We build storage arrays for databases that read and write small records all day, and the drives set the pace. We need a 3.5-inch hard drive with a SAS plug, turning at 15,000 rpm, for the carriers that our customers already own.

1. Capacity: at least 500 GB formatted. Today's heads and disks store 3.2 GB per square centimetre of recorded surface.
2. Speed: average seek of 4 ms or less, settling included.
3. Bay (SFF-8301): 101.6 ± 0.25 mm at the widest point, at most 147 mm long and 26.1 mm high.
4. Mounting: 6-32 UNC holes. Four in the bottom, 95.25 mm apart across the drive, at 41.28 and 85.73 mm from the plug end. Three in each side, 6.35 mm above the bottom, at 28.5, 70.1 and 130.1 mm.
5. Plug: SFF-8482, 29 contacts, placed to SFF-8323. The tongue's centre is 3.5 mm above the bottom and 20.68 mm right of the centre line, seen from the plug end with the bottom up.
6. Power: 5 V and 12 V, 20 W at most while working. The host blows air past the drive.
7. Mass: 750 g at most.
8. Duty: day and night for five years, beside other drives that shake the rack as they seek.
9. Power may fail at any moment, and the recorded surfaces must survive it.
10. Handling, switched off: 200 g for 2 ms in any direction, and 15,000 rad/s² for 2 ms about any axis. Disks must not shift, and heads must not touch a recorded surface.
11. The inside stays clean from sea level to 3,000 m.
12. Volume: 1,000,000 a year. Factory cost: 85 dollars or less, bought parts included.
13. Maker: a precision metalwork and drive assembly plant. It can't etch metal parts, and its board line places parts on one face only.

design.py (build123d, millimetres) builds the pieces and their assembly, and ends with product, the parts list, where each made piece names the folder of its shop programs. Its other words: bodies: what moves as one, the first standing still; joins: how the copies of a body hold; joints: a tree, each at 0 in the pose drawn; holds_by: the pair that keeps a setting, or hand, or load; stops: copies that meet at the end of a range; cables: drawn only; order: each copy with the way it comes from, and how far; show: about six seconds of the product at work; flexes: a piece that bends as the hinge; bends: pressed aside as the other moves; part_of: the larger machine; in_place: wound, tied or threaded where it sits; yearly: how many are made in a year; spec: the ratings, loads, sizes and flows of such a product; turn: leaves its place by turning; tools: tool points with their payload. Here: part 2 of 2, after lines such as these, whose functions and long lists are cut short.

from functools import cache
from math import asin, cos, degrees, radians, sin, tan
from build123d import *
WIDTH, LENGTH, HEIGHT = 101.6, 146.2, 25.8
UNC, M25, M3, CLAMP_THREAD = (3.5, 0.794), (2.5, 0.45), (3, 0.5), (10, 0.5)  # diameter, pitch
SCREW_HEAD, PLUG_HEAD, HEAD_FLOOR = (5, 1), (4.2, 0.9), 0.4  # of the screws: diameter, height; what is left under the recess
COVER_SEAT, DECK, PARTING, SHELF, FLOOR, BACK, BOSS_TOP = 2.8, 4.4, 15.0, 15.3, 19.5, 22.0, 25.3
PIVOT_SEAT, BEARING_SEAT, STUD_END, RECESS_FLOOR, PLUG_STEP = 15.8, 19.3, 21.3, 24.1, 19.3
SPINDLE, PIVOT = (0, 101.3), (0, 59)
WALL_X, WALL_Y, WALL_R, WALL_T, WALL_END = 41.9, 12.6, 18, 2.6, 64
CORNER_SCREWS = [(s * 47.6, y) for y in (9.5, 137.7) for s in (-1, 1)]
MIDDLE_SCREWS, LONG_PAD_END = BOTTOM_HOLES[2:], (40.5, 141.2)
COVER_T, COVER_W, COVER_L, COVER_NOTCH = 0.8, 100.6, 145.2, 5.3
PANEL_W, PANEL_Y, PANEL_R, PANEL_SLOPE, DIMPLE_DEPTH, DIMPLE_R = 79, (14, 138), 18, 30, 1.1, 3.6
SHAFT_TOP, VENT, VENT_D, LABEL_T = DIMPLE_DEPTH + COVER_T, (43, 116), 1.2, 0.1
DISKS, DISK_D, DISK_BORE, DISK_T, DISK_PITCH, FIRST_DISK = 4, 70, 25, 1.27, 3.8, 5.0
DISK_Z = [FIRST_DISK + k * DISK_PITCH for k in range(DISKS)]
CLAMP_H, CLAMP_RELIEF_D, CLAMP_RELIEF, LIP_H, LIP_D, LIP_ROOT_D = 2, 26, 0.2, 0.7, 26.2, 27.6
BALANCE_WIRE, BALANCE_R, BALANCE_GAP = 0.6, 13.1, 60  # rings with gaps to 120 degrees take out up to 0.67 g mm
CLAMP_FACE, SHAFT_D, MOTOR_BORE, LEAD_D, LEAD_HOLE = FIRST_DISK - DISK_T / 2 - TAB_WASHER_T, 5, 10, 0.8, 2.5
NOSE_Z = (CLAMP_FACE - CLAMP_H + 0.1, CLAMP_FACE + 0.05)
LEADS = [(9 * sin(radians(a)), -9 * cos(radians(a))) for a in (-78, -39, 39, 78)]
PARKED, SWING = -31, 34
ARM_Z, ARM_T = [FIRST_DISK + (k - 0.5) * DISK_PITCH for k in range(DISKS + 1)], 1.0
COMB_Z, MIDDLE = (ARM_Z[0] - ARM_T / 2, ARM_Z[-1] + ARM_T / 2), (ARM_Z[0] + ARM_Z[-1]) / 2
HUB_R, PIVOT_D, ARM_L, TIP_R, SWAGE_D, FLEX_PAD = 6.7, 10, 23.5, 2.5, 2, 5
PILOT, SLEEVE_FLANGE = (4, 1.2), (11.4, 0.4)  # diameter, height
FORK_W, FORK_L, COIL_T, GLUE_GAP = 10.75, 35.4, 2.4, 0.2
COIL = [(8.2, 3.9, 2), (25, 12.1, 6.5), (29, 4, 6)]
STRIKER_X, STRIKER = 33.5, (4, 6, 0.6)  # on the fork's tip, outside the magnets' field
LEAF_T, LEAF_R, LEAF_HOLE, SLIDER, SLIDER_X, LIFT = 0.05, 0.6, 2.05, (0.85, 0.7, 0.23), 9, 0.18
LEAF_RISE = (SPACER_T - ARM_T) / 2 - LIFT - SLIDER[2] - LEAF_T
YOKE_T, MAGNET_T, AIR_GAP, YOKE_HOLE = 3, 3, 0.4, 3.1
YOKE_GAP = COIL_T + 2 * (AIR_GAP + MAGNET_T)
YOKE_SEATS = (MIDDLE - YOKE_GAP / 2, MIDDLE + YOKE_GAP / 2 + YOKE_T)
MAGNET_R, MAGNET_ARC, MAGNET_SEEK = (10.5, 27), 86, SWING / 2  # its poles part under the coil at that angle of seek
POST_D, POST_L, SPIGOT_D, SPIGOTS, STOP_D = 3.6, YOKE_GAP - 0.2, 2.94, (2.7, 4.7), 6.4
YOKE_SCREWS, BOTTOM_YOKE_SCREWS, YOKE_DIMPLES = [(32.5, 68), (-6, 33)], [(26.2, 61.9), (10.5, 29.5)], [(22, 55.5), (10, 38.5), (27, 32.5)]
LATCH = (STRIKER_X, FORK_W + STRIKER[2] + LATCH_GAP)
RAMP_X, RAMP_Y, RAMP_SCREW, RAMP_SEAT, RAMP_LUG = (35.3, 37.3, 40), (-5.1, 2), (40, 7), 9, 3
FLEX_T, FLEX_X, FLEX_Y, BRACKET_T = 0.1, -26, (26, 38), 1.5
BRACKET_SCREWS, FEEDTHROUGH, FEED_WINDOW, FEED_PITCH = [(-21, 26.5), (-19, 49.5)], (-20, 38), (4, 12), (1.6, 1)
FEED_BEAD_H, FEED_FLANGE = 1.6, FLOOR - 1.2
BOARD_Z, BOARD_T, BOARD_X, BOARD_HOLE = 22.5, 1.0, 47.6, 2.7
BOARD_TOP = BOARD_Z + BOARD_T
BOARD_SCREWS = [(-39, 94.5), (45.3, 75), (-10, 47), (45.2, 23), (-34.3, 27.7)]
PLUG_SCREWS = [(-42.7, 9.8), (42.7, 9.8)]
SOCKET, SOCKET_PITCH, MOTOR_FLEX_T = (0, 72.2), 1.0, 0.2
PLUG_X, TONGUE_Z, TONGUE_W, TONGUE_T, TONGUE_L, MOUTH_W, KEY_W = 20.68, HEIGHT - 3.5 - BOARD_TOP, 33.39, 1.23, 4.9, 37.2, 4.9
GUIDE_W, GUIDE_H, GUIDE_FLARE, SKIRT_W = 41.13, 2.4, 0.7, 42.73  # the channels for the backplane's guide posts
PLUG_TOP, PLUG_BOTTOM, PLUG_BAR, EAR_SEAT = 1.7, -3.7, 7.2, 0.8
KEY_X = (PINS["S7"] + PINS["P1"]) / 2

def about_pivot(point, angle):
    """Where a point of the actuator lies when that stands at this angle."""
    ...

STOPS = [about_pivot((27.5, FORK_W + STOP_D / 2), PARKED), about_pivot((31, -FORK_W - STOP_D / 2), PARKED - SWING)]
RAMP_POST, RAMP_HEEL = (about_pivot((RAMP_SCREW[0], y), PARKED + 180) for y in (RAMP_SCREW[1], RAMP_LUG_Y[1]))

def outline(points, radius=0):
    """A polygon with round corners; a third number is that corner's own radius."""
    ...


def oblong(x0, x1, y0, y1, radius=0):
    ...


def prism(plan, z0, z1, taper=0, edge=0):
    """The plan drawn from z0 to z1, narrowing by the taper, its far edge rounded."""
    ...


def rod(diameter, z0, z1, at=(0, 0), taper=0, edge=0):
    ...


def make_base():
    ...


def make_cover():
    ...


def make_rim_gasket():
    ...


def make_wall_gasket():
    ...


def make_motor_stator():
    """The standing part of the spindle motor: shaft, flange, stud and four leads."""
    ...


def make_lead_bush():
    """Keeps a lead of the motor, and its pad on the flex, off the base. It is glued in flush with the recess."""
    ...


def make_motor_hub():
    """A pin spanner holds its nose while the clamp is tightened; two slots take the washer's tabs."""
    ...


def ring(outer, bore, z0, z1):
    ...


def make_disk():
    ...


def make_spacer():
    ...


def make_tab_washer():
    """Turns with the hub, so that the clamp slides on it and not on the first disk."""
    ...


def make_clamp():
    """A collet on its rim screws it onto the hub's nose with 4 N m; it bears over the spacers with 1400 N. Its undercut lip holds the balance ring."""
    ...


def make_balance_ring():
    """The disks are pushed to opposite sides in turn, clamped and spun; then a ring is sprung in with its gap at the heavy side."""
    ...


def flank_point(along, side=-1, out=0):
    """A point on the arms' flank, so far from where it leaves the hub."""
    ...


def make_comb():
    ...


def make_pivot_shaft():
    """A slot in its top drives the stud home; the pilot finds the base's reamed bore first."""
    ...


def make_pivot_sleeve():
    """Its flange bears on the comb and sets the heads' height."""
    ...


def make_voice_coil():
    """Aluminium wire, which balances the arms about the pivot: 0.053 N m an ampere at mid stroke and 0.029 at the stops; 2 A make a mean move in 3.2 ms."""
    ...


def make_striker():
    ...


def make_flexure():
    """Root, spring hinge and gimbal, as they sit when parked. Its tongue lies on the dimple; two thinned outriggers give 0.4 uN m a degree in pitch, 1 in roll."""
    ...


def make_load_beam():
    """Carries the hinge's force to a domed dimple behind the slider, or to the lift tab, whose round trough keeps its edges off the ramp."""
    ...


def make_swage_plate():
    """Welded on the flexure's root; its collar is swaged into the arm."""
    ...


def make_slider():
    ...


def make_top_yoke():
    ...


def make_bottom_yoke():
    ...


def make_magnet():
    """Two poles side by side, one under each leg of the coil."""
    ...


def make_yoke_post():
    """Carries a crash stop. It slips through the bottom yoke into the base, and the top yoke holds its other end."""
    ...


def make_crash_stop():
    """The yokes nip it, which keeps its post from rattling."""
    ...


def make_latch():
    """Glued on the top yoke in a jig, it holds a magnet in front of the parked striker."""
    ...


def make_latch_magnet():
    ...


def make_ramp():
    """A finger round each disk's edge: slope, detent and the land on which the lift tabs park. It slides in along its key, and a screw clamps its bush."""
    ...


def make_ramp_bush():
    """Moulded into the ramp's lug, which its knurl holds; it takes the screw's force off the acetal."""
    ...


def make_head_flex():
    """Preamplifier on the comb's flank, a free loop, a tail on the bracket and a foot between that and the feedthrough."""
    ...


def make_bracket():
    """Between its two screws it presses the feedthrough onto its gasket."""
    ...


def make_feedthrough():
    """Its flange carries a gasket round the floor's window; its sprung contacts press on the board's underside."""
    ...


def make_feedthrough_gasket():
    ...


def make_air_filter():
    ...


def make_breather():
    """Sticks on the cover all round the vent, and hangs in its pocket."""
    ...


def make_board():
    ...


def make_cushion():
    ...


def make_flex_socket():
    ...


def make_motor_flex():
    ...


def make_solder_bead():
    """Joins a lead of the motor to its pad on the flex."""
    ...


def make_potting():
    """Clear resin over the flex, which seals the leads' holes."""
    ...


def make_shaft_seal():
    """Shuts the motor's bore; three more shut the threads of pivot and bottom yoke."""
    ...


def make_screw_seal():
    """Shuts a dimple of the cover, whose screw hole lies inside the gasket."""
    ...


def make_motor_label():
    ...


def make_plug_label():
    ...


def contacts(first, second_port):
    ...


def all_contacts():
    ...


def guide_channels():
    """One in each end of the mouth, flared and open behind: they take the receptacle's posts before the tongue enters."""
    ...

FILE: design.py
def plug_body():
    left, right, edge = PLUG_X - MOUTH_W / 2, PLUG_X + MOUTH_W / 2, BOARD_X - 0.3
    mouth = [(left - 0.7, 0), (left, 0.9), (left, TONGUE_L), (right, TONGUE_L), (right, 0.9), (right + 0.7, 0)]
    top = [(-edge, 0), *mouth, (edge, 0), (edge, 14), (38.2, 14), (38.2, PLUG_BAR), (3.7, PLUG_BAR), (3.7, 13.7), (-4, 13.7), (-4, 8.4), (-17, 8.4), (-17, 10),
           (-38.2, 10), (-38.2, 14), (-edge, 14)]
    skirt = [(-edge, 0), *mouth, (edge, 0), (edge, 1.6), (PLUG_X + SKIRT_W / 2, 1.6), (PLUG_X + SKIRT_W / 2, 5.3), (right + 0.8, 5.3), (right - 0.5, PLUG_BAR),
             (left + 0.5, PLUG_BAR), (left - 0.8, 5.3), (PLUG_X - SKIRT_W / 2, 5.3), (PLUG_X - SKIRT_W / 2, 1.6), (-edge, 1.6)]
    under, over = TONGUE_Z - TONGUE_T / 2, TONGUE_Z + TONGUE_T / 2
    with BuildPart() as part:
        add(prism(outline(top, 0.4), 0, PLUG_TOP, 2))
        add(prism(outline(skirt, 0.4), 0, PLUG_BOTTOM, 1))
        add(guide_channels(), mode=Mode.SUBTRACT)
        with BuildSketch(Plane.YZ.offset(PLUG_X)):
            Polygon((0, under + 0.3), (0.35, under), (TONGUE_L + 0.2, under), (TONGUE_L + 0.2, over), (0.35, over), (0, over - 0.3), align=None)
        extrude(amount=TONGUE_W / 2, both=True)
        add(prism(oblong(KEY_X - KEY_W / 2, KEY_X + KEY_W / 2, 0.4, TONGUE_L + 0.3), over, over + 1.1, 3))
        for at in PLUG_SCREWS:
            add([rod(BOARD_HOLE, 0, EAR_SEAT, at), rod(6.4, PLUG_TOP, EAR_SEAT, at, 5)], mode=Mode.SUBTRACT)
    return part.part


def make_plug_housing():
    with BuildPart() as part:
        add(plug_body())
        add(all_contacts(), mode=Mode.SUBTRACT)
    return part.part


def make_washer():
    return ring(6, 2.7, 0, 0.5)


def make_screw(length, head=SCREW_HEAD):
    """M2.5 wafer-head screw with a T8 six-lobe recess."""
    with BuildPart() as part:
        add(rod(head[0], 0, head[1], edge=0.3))
        add(rod(M25[0], -length, 0))
        with BuildSketch(Plane.XY.offset(HEAD_FLOOR)):
            Circle(1.15)
            with PolarLocations(1.3, 6):
                Circle(0.45, mode=Mode.SUBTRACT)
        extrude(amount=head[1], mode=Mode.SUBTRACT)
    return part.part


def facing_down(at, z):
    return Location((*at, z), (180, 0, 0))


ACTUATOR, ON_BOARD = Location((*PIVOT, 0), PARKED), Pos(0, 0, BOARD_TOP)
ARM_FACES = [(z + way * (ARM_T - DISK_PITCH) / 2, way) for z in DISK_Z for way in (1, -1)]  # level, and the way to its disk
HEADS = [ACTUATOR * Location((-ARM_L, 0, z), 180) * Rot(90 - 90 * way, 0, 0) for z, way in ARM_FACES]


def copies(name, count):
    return [f"{name}-{k + 1}" for k in range(count)]


def put(*names, way=-1):
    return {"put": list(names), "from": [0, 0, way], "travel": 30}


def thread(size, z0, z1, male):
    return {"male": male, "d": size[0], "pitch": size[1], "from": [0, 0, z0], "to": [0, 0, z1]}


def lead(diameter, *points):
    """A wire on the actuator, through places about its pivot"""
    places = [Vector(*about_pivot(point[:2], PARKED), point[2]) for point in points]
    ways = [(b - a).normalized() for a, b in zip(places, places[1:])]
    return {"d": diameter, "finish": "copper", "through": [["actuator", list(at), list(way)] for at, way in zip(places, [*ways, ways[-1]])]}


def coil_lead(z):
    return lead(0.27, (COIL[0][0] + 1, -2, z), (HUB_R - 1.4, 1.4 - HUB_R, z), (1.5, -HUB_R - 0.25, z), (*flank_point(1, out=0.25), z))

def head_lead(face, way):
    edge = face - way * ARM_T / 4
    return lead(0.1, (-ARM_L - SLIDER_X, -0.3, face + way * (LEAF_RISE + LEAF_T)), (-ARM_L - 4.4, -TIP_R, face + way * LEAF_T),
                *[(*flank_point(along, out=0.15), edge) for along in (ARM_L, ARM_L - 3, FLEX_PAD - 1)])


def screw_entry(length):
    return {"bought": f"six-lobe wafer-head screw M2.5x{length} with locking patch", "material": "stainless steel 304", "finish": "stainless steel", "threads": [thread(M25, 0, -length, True)]}


def made(folder, material, finish, **more):
    return {"folder": folder, "material": material, "finish": finish, **more}


def bought(name, material, finish, grams, **more):
    return {"bought": name, "material": material, "finish": finish, "grams": grams, **more}


MOTOR = "spindle motor 12 V 8 W, three-phase brushless, 15000 rpm, fluid bearing"
CARTRIDGE = "pivot cartridge 10 x 13.1, flanged, two preloaded ball bearings, M3 stud with locking patch"
CONTACTS = copies("Long contact", 11) + copies("Short contact", 11) + copies("Long port contact", 3) + copies("Short port contact", 4)
FLEXURES, BEAMS, PLATES, SLIDERS = (copies(name, 2 * DISKS) for name in ("Flexure", "Load beam", "Swage plate", "Head slider"))
OUTWARD = Vector(1, 0).rotate(Axis.Z, PARKED + 180)

product = {
    "name": "3.5-inch 15,000 rpm SAS hard drive",
    "yearly": 1000000,
    "part_of": "storage array",
    "pieces": {
        "Base": made("base", "aluminium A380", "#26292d paint"),
        "Cover": made("cover", "stainless steel 304", "stainless steel"),
        "Rim gasket": made("rim_gasket", "rubber EPDM", "dark grey rubber"),
        "Wall gasket": made("wall_gasket", "rubber EPDM", "dark grey rubber"),
        "Motor stator": bought(MOTOR, "stainless steel 420", "stainless steel", 8, threads=[thread(M25, SHAFT_TOP, SHAFT_TOP + 5.5, False)]),
        "Motor hub": bought(MOTOR, "stainless steel 420", "stainless steel", 50, threads=[thread(CLAMP_THREAD, *NOSE_Z, True)]),
        "Lead bush": made("lead_bush", "PPS-GF40", "black plastic"),
        "Disk": bought("magnetic platter 70 x 25 x 1.27", "aluminium", "chrome", 11.5),
        "Spacer": made("spacer", "stainless steel 303", "stainless steel"),
        "Tab washer": made("tab_washer", "stainless spring steel 301", "stainless steel"),
        "Disk clamp": made("clamp", "stainless steel 420", "stainless steel"),
        "Balance ring": made("balance_ring", "stainless spring steel 301", "stainless steel", flexible=True),
        "Comb": made("comb", "aluminium 6061-T6", "aluminium"),
        "Pivot shaft": bought(CARTRIDGE, "stainless steel 420", "stainless steel", 3, threads=[thread(M25, SHAFT_TOP, SHAFT_TOP + 5.5, False), thread(M3, PIVOT_SEAT + PILOT[1], STUD_END, True)]),
        "Pivot sleeve": bought(CARTRIDGE, "stainless steel 420", "stainless steel", 5),
        "Voice coil": bought("self-bonded voice coil, 120 turns of 0.27 class F aluminium wire, 3.1 ohm, 12 V 6 W, 2 A peak", "aluminium", "copper", 1.1),
        "Striker": made("striker", "stainless steel 430", "stainless steel"),
        "Flexure": made("flexure", "stainless spring steel 301", "stainless steel", flexible=True),
        "Load beam": made("load_beam", "stainless spring steel 301", "stainless steel", flexible=True),
        "Swage plate": made("swage_plate", "stainless steel 304", "stainless steel"),
        "Head slider": bought("read-write head slider, femto 0.85 x 0.7 x 0.23", "ceramic", "black plastic", 0.001),
        "Top yoke": made("top_yoke", "steel DC01", "nickel"),
        "Bottom yoke": made("bottom_yoke", "steel DC01", "nickel"),
        "Magnet": bought("two-pole neodymium arc magnet N48M, 3 thick", "neodymium", "nickel", 10.4),
        "Yoke post": made("yoke_post", "cold-heading steel C10C", "nickel"),
        "Crash stop": made("crash_stop", "rubber FKM", "black rubber"),
        "Latch": made("latch", "PC", "black plastic"),
        "Latch magnet": bought("neodymium block magnet N48M 5 x 3 x 3", "neodymium", "nickel", 0.34),
        "Ramp": made("ramp", "acetal (POM)", "#f0a030 plastic"),
        "Ramp bush": bought("knurled mould-in compression limiter M2.5, 2.6 x 3.6 x 3", "stainless steel 303", "stainless steel", 0.12),
        "Head flex": bought("polyimide flex circuit with 8-channel preamplifier, 5 V and -3.3 V, 0.8 W", "polyimide", "#7a3414 plastic", 0.4, flexible=True),
        "Flex bracket": made("bracket", "PPS-GF40", "black plastic"),
        "Feedthrough": bought("sealed 20-way compression connector", "plastic", "black plastic", 1),
        "Feedthrough gasket": made("feedthrough_gasket", "rubber EPDM", "dark grey rubber"),
        "Air filter": made("air_filter", "felt", "#b9ccd6 felt"),  # charged polypropylene fleece
        "Breather": bought("breather filter capsule with activated carbon", "plastic", "#c9c9c9 plastic", 3),
        "Cushion": made("cushion", "foam", "dark grey foam"),
        "Board": made("board", "FR4", "dark green"),
        "Flex socket": bought("FFC socket, 4-way, 1.0 pitch", "plastic", "#dcdcd2 plastic", 0.2),
        "Motor flex": made("motor_flex", "FR4", "#e0a030 plastic", flexible=True),
        "Solder bead": bought("lead-free solder SAC305", "tin", "nickel", 0.02),
        "Potting": bought("UV-curing potting resin", "epoxy", "clear", 0.1),
        "Shaft seal": made("shaft_seal", "PET", "white plastic"),
        "Screw seal": made("screw_seal", "PET", "light grey plastic"),
        "Motor label": made("motor_label", "PET", "white plastic"),
        "Plug label": made("plug_label", "PET", "white plastic"),
        "Plug housing": made("plug_housing", "PPS-GF40", "#24262b plastic"),  # V0 by nature, and bears reflow
        "Long contact": made("long_contact", "brass C260", "gold"),
        "Short contact": made("short_contact", "brass C260", "gold"),
        "Long port contact": made("long_port_contact", "brass C260", "gold"),
        "Short port contact": made("short_port_contact", "brass C260", "gold"),
        "Washer": {"bought": "ISO7089 M2.5"},
        "Cover screw": screw_entry(5),
        "Board screw": screw_entry(5),
        "Bracket screw": screw_entry(5),
        "Plug screw": screw_entry(6),
        "Yoke screw": screw_entry(8),
        "Bottom yoke screw": screw_entry(6),
        "Ramp screw": screw_entry(8),
    },
    "bodies": {
        "frame": ["Base-1"],
        "disk pack": ["Motor hub-1", *copies("Disk", DISKS), *copies("Spacer", DISKS - 1), "Tab washer-1", "Disk clamp-1", "Balance ring-1"],
        "actuator": ["Comb-1", "Pivot sleeve-1", "Voice coil-1", "Striker-1", *FLEXURES, *BEAMS, *PLATES, *SLIDERS],
    },
    "joins": [
        ["Motor stator-1", "Base-1", "glue"], *[[bush, "Base-1", "glue"] for bush in copies("Lead bush", 4)], ["Balance ring-1", "Disk clamp-1", "snap"],
        ["Pivot sleeve-1", "Comb-1", "glue"], ["Voice coil-1", "Comb-1", "glue"], ["Striker-1", "Comb-1", "glue"],
        *[join for flexure, beam, plate, slider in zip(FLEXURES, BEAMS, PLATES, SLIDERS)
          for join in ([plate, "Comb-1", "crimp"], [plate, flexure, "weld"], [beam, flexure, "weld"], [slider, flexure, "glue"])],  # the crimp is a ball swage
        ["Magnet-1", "Top yoke-1", "glue"], ["Magnet-2", "Bottom yoke-1", "glue"], ["Latch-1", "Top yoke-1", "glue"], ["Latch magnet-1", "Latch-1", "glue"], ["Ramp-1", "Ramp bush-1", "overmould"],
        ["Feedthrough gasket-1", "Feedthrough-1", "glue"], ["Head flex-1", "Feedthrough-1", "solder"], ["Head flex-1", "Flex bracket-1", "glue"], ["Head flex-1", "Comb-1", "glue"],
        ["Air filter-1", "Base-1", "glue"], ["Breather-1", "Cover-1", "glue"], ["Rim gasket-1", "Cover-1", "glue"], ["Wall gasket-1", "Cover-1", "glue"],
        ["Motor flex-1", "Base-1", "glue"], ["Motor flex-1", "Motor stator-1", "solder"], *[[bead, "Motor flex-1", "solder"] for bead in copies("Solder bead", 4)],
        ["Potting-1", "Motor flex-1", "glue"], ["Flex socket-1", "Board-1", "solder"], ["Cushion-1", "Base-1", "glue"],
        ["Shaft seal-1", "Motor stator-1", "glue"], *[[seal, "Base-1", "glue"] for seal in copies("Shaft seal", 4)[1:]], *[[seal, "Cover-1", "glue"] for seal in copies("Screw seal", 2)],
        ["Motor label-1", "Base-1", "glue"], ["Plug label-1", "Plug housing-1", "glue"],
        *[["Plug housing-1", contact, "overmould"] for contact in CONTACTS], *[[contact, "Board-1", "solder"] for contact in CONTACTS],
    ],
    "joints": [
        {"name": "spindle", "type": "hinge", "on": "frame", "moves": "disk pack", "at": [*SPINDLE, MIDDLE], "axis": [0, 0, -1]},
        {"name": "seek", "type": "hinge", "on": "frame", "moves": "actuator", "at": [*PIVOT, MIDDLE], "axis": [0, 0, -1], "range": [0, SWING],
         "flexes": "Head flex-1", "holds_by": ["Load beam-1", "Ramp-1"]},  # parked, all eight tabs and the latch magnet hold it; over the disks the coil does
    ],
    "stops": [{"joint": "seek", "at": 0, "between": ["Comb-1", "Crash stop-1"]}, {"joint": "seek", "at": SWING, "between": ["Comb-1", "Crash stop-2"]}],
    "bends": [[beam, "Ramp-1"] for beam in BEAMS],  # it is the flexure's hinge that bends, and off the ramp it lowers the slider onto its air film
    "cables": [*[coil_lead(MIDDLE + side * (COIL_T / 2 + 0.15)) for side in (-1, 1)], *[head_lead(*face) for face in ARM_FACES]],
    "order": [
        {"put": ["Base-1"]},
        put("Motor stator-1", "Motor hub-1"), put(*copies("Lead bush", 4), way=1),
        *[put(name) for k in range(DISKS, 0, -1) for name in (f"Disk-{k}", f"Spacer-{k - 1}" if k > 1 else "Tab washer-1")], put("Disk clamp-1"), put("Balance ring-1"),
        {"group": "ramp", "steps": [{"put": ["Ramp bush-1"]}, put("Ramp-1")]},
        {"put": ["@ramp"], "path": [list(Vector(0, 2.1).rotate(Axis.Z, PARKED + 180)), [0, 0, -30]]}, put("Ramp screw-1"),
        {"group": "lower magnet", "steps": [{"put": ["Bottom yoke-1"]}, put("Magnet-2")]}, put("@lower magnet"), put("Yoke post-2"),
        {"group": "head stack", "steps": [
            {"put": ["Comb-1"]}, put("Pivot shaft-1", "Pivot sleeve-1"), put("Voice coil-1"), {"put": ["Striker-1"], "from": list(Vector(0, 1).rotate(Axis.Z, PARKED)), "travel": 10},
            *[step for k, (flexure, beam, plate, slider) in enumerate(zip(FLEXURES, BEAMS, PLATES, SLIDERS)) for step in (
                {"group": f"head {k + 1}", "steps": [{"put": [beam]}, put(flexure, way=(-1) ** k), put(plate, slider, way=(-1) ** k)]},
                {"put": [f"@head {k + 1}"], "path": [[0, 0, (-1) ** k * 0.5], list(OUTWARD * 20)]})]]},
        {**put("@head stack"), "turn": {"at": [*PIVOT, 0], "axis": [0, 0, 1], "angle": 13}},  # a spreader holds the heads apart until the ramp takes them, and the stud is screwed home
        {"group": "connector", "steps": [{"put": ["Feedthrough-1"]}, put("Feedthrough gasket-1", way=1), put("Head flex-1")]},
        put("@connector"),  # it is soldered to the leads outside, and goes in with the head stack
        put("Flex bracket-1"), put(*copies("Bracket screw", 2)), put("Yoke post-1"),
        put(*copies("Bottom yoke screw", 2)), put(*copies("Crash stop", 2)),  # both posts locate the bottom yoke before it is screwed down
        {"group": "upper magnet", "steps": [{"put": ["Top yoke-1"]}, put("Magnet-1", "Latch-1", way=1), put("Latch magnet-1", way=1)]}, put("@upper magnet"),
        put(*copies("Yoke screw", 2)), put("Air filter-1"),
        {"group": "lid", "steps": [{"put": ["Cover-1"]}, put("Rim gasket-1", "Wall gasket-1", "Breather-1", way=1)]}, put("@lid"), put(*copies("Cover screw", 8)), put(*copies("Screw seal", 2)),
        put("Cushion-1", *copies("Shaft seal", 4), "Motor label-1", way=1),
        {"group": "electronics", "steps": [
            {"put": ["Board-1"]}, put("Flex socket-1", way=1),
            {"group": "plug", "steps": [{"put": CONTACTS[:22]}, put(*CONTACTS[22:]), put("Plug housing-1", way=1), put("Plug label-1", way=1)]}, put("@plug", way=1),
            {"put": ["Motor flex-1"], "from": [0, 1, 0], "travel": 40}]},
        put("@electronics", way=1), put(*copies("Washer", 2), way=1), put(*copies("Board screw", 5), *copies("Plug screw", 2), way=1),
        put(*copies("Solder bead", 4), way=1), {"put": ["Potting-1"], "in_place": "poured"},
    ],
    "show": [{"move": {"spindle": 540}, "seconds": 1.2},
             *[{"move": {"spindle": 540 * (k + 2), "seek": angle}, "seconds": 0.8, "steady": True} for k, angle in enumerate((12, SWING - 1, 15, 28, 12, 0))]],
    "spec": {
        "size": [WIDTH, LENGTH, HEIGHT], "grams": 640, "volts": 12, "watts": 16.6, "amps": {"Short contact-11": 0.4},  # it takes 5 V as well
        "mates": [["Base-1", "drive 3.5"], ["Plug housing-1", "SAS plug SFF-8482"]],
        "swap": {"pull": [0, 1, 0], "grip": "Base-1", "tools": True},  # screwed into the host's carrier, which has the latch
        "air": {"in": [0, 1, 0], "watts": 16.6, "rise": 10},  # the host's air passes round the sealed drive
    },
}

if __name__ == "__main__":
    disk, spacer, flexure, beam, plate, slider = make_disk(), make_spacer(), make_flexure(), make_load_beam(), make_swage_plate(), make_slider()
    magnet, post, stop, washer, seal, screw_seal = make_magnet(), make_yoke_post(), make_crash_stop(), make_washer(), make_shaft_seal(), make_screw_seal()
    short_screw, middle_screw, long_screw, plug_screw, bush, bead = make_screw(5), make_screw(6), make_screw(8), make_screw(6, PLUG_HEAD), make_lead_bush(), make_solder_bead()
    assembly = Compound(children=[
        Location() * make_base(),  # Base-1
        Location() * make_cover(),  # Cover-1
        Pos(0, 0, COVER_SEAT) * make_rim_gasket(),  # Rim gasket-1
        Pos(0, 0, COVER_SEAT) * make_wall_gasket(),  # Wall gasket-1
        Pos(*SPINDLE) * make_motor_stator(),  # Motor stator-1
        Pos(*SPINDLE) * make_motor_hub(),  # Motor hub-1
        *[Pos(*SPINDLE, RECESS_FLOOR) * Pos(*at) * bush for at in LEADS],  # Lead bush
        *[Pos(*SPINDLE, z) * disk for z in DISK_Z],  # Disk
        *[Pos(*SPINDLE, z + DISK_T / 2) * spacer for z in DISK_Z[:-1]],  # Spacer
        Pos(*SPINDLE, CLAMP_FACE) * make_tab_washer(),  # Tab washer-1
        facing_down(SPINDLE, CLAMP_FACE) * make_clamp(),  # Disk clamp-1
        Pos(*SPINDLE, CLAMP_FACE - CLAMP_H - BALANCE_WIRE / 2) * make_balance_ring(),  # Balance ring-1
        ACTUATOR * make_comb(),  # Comb-1
        Pos(*PIVOT) * make_pivot_shaft(),  # Pivot shaft-1
        Pos(*PIVOT) * make_pivot_sleeve(),  # Pivot sleeve-1
        ACTUATOR * Pos(0, 0, MIDDLE) * make_voice_coil(),  # Voice coil-1
        ACTUATOR * Location((STRIKER_X, FORK_W, MIDDLE), (-90, 0, 0)) * make_striker(),  # Striker-1
        *[place * flexure for place in HEADS],  # Flexure
        *[place * beam for place in HEADS],  # Load beam
        *[place * Pos(0, 0, LEAF_T) * plate for place in HEADS],  # Swage plate
        *[place * Pos(SLIDER_X, 0, LEAF_RISE + LEAF_T) * slider for place in HEADS],  # Head slider
        Pos(0, 0, YOKE_SEATS[0] - YOKE_T) * make_top_yoke(),  # Top yoke-1
        Pos(0, 0, YOKE_SEATS[1] - YOKE_T) * make_bottom_yoke(),  # Bottom yoke-1
        *[Location((*PIVOT, z), PARKED - MAGNET_SEEK) * magnet for z in (YOKE_SEATS[0], YOKE_SEATS[0] + YOKE_GAP - MAGNET_T)],  # Magnet
        *[Pos(*at, YOKE_SEATS[0] + YOKE_GAP - POST_L) * post for at in STOPS],  # Yoke post
        *[Pos(*at, YOKE_SEATS[0] - 0.15) * stop for at in STOPS],  # Crash stop
        ACTUATOR * Pos(*LATCH, MIDDLE) * make_latch(),  # Latch-1
        ACTUATOR * Pos(*LATCH, MIDDLE) * make_latch_magnet(),  # Latch magnet-1
        ACTUATOR * Rot(0, 0, 180) * make_ramp(),  # Ramp-1
        facing_down(RAMP_POST, RAMP_SEAT) * make_ramp_bush(),  # Ramp bush-1
        Location() * make_head_flex(),  # Head flex-1
        Pos(0, 0, SHELF) * make_bracket(),  # Flex bracket-1
        Pos(*FEEDTHROUGH) * make_feedthrough(),  # Feedthrough-1
        Pos(*FEEDTHROUGH, FEED_FLANGE) * make_feedthrough_gasket(),  # Feedthrough gasket-1
        Location((0, WALL_Y + WALL_T / 2 - 0.2, SHELF), (-90, 0, 0)) * make_air_filter(),  # Air filter-1
        Location() * make_breather(),  # Breather-1
        Pos(0, 0, BACK) * make_cushion(),  # Cushion-1
        Pos(0, 0, BOARD_Z) * make_board(),  # Board-1
        Pos(*SOCKET, BOARD_TOP) * make_flex_socket(),  # Flex socket-1
        Pos(*SPINDLE, RECESS_FLOOR) * make_motor_flex(),  # Motor flex-1
        *[Pos(*SPINDLE, RECESS_FLOOR + MOTOR_FLEX_T) * Pos(*at) * bead for at in LEADS],  # Solder bead
        Pos(*SPINDLE, RECESS_FLOOR) * make_potting(),  # Potting-1
        Pos(*SPINDLE, RECESS_FLOOR) * seal,  # Shaft seal-1
        *[Pos(*at, BACK) * seal for at in (PIVOT, *BOTTOM_YOKE_SCREWS)],  # Shaft seal
        *[Pos(*at) * screw_seal for at in (SPINDLE, PIVOT)],  # Screw seal
        Pos(SPINDLE[0], SPINDLE[1] + 10.1, RECESS_FLOOR) * make_motor_label(),  # Motor label-1
        ON_BOARD * Pos(-28, 5, PLUG_TOP) * make_plug_label(),  # Plug label-1
        ON_BOARD * make_plug_housing(),  # Plug housing-1
        *[ON_BOARD * contact for contact in contacts(True, False)],  # Long contact
        *[ON_BOARD * contact for contact in contacts(False, False)],  # Short contact
        *[ON_BOARD * contact for contact in contacts(True, True)],  # Long port contact
        *[ON_BOARD * contact for contact in contacts(False, True)],  # Short port contact
        *[ON_BOARD * Pos(*at, EAR_SEAT) * washer for at in PLUG_SCREWS],  # Washer
        *[facing_down(at, COVER_SEAT - COVER_T) * short_screw for at in CORNER_SCREWS + MIDDLE_SCREWS],  # Cover screw
        *[facing_down(at, DIMPLE_DEPTH) * short_screw for at in (SPINDLE, PIVOT)],  # Cover screw
        *[Pos(*at, BOARD_TOP) * short_screw for at in BOARD_SCREWS],  # Board screw
        *[facing_down(at, SHELF - BRACKET_T) * short_screw for at in BRACKET_SCREWS],  # Bracket screw
        *[ON_BOARD * Pos(*at, EAR_SEAT + 0.5) * plug_screw for at in PLUG_SCREWS],  # Plug screw
        *[facing_down(at, YOKE_SEATS[0] - YOKE_T) * long_screw for at in YOKE_SCREWS],  # Yoke screw
        *[facing_down(at, YOKE_SEATS[1] - YOKE_T) * middle_screw for at in BOTTOM_YOKE_SCREWS],  # Bottom yoke screw

        facing_down(RAMP_POST, RAMP_SEAT - RAMP_LUG) * long_screw,  # Ramp screw-1
    ])
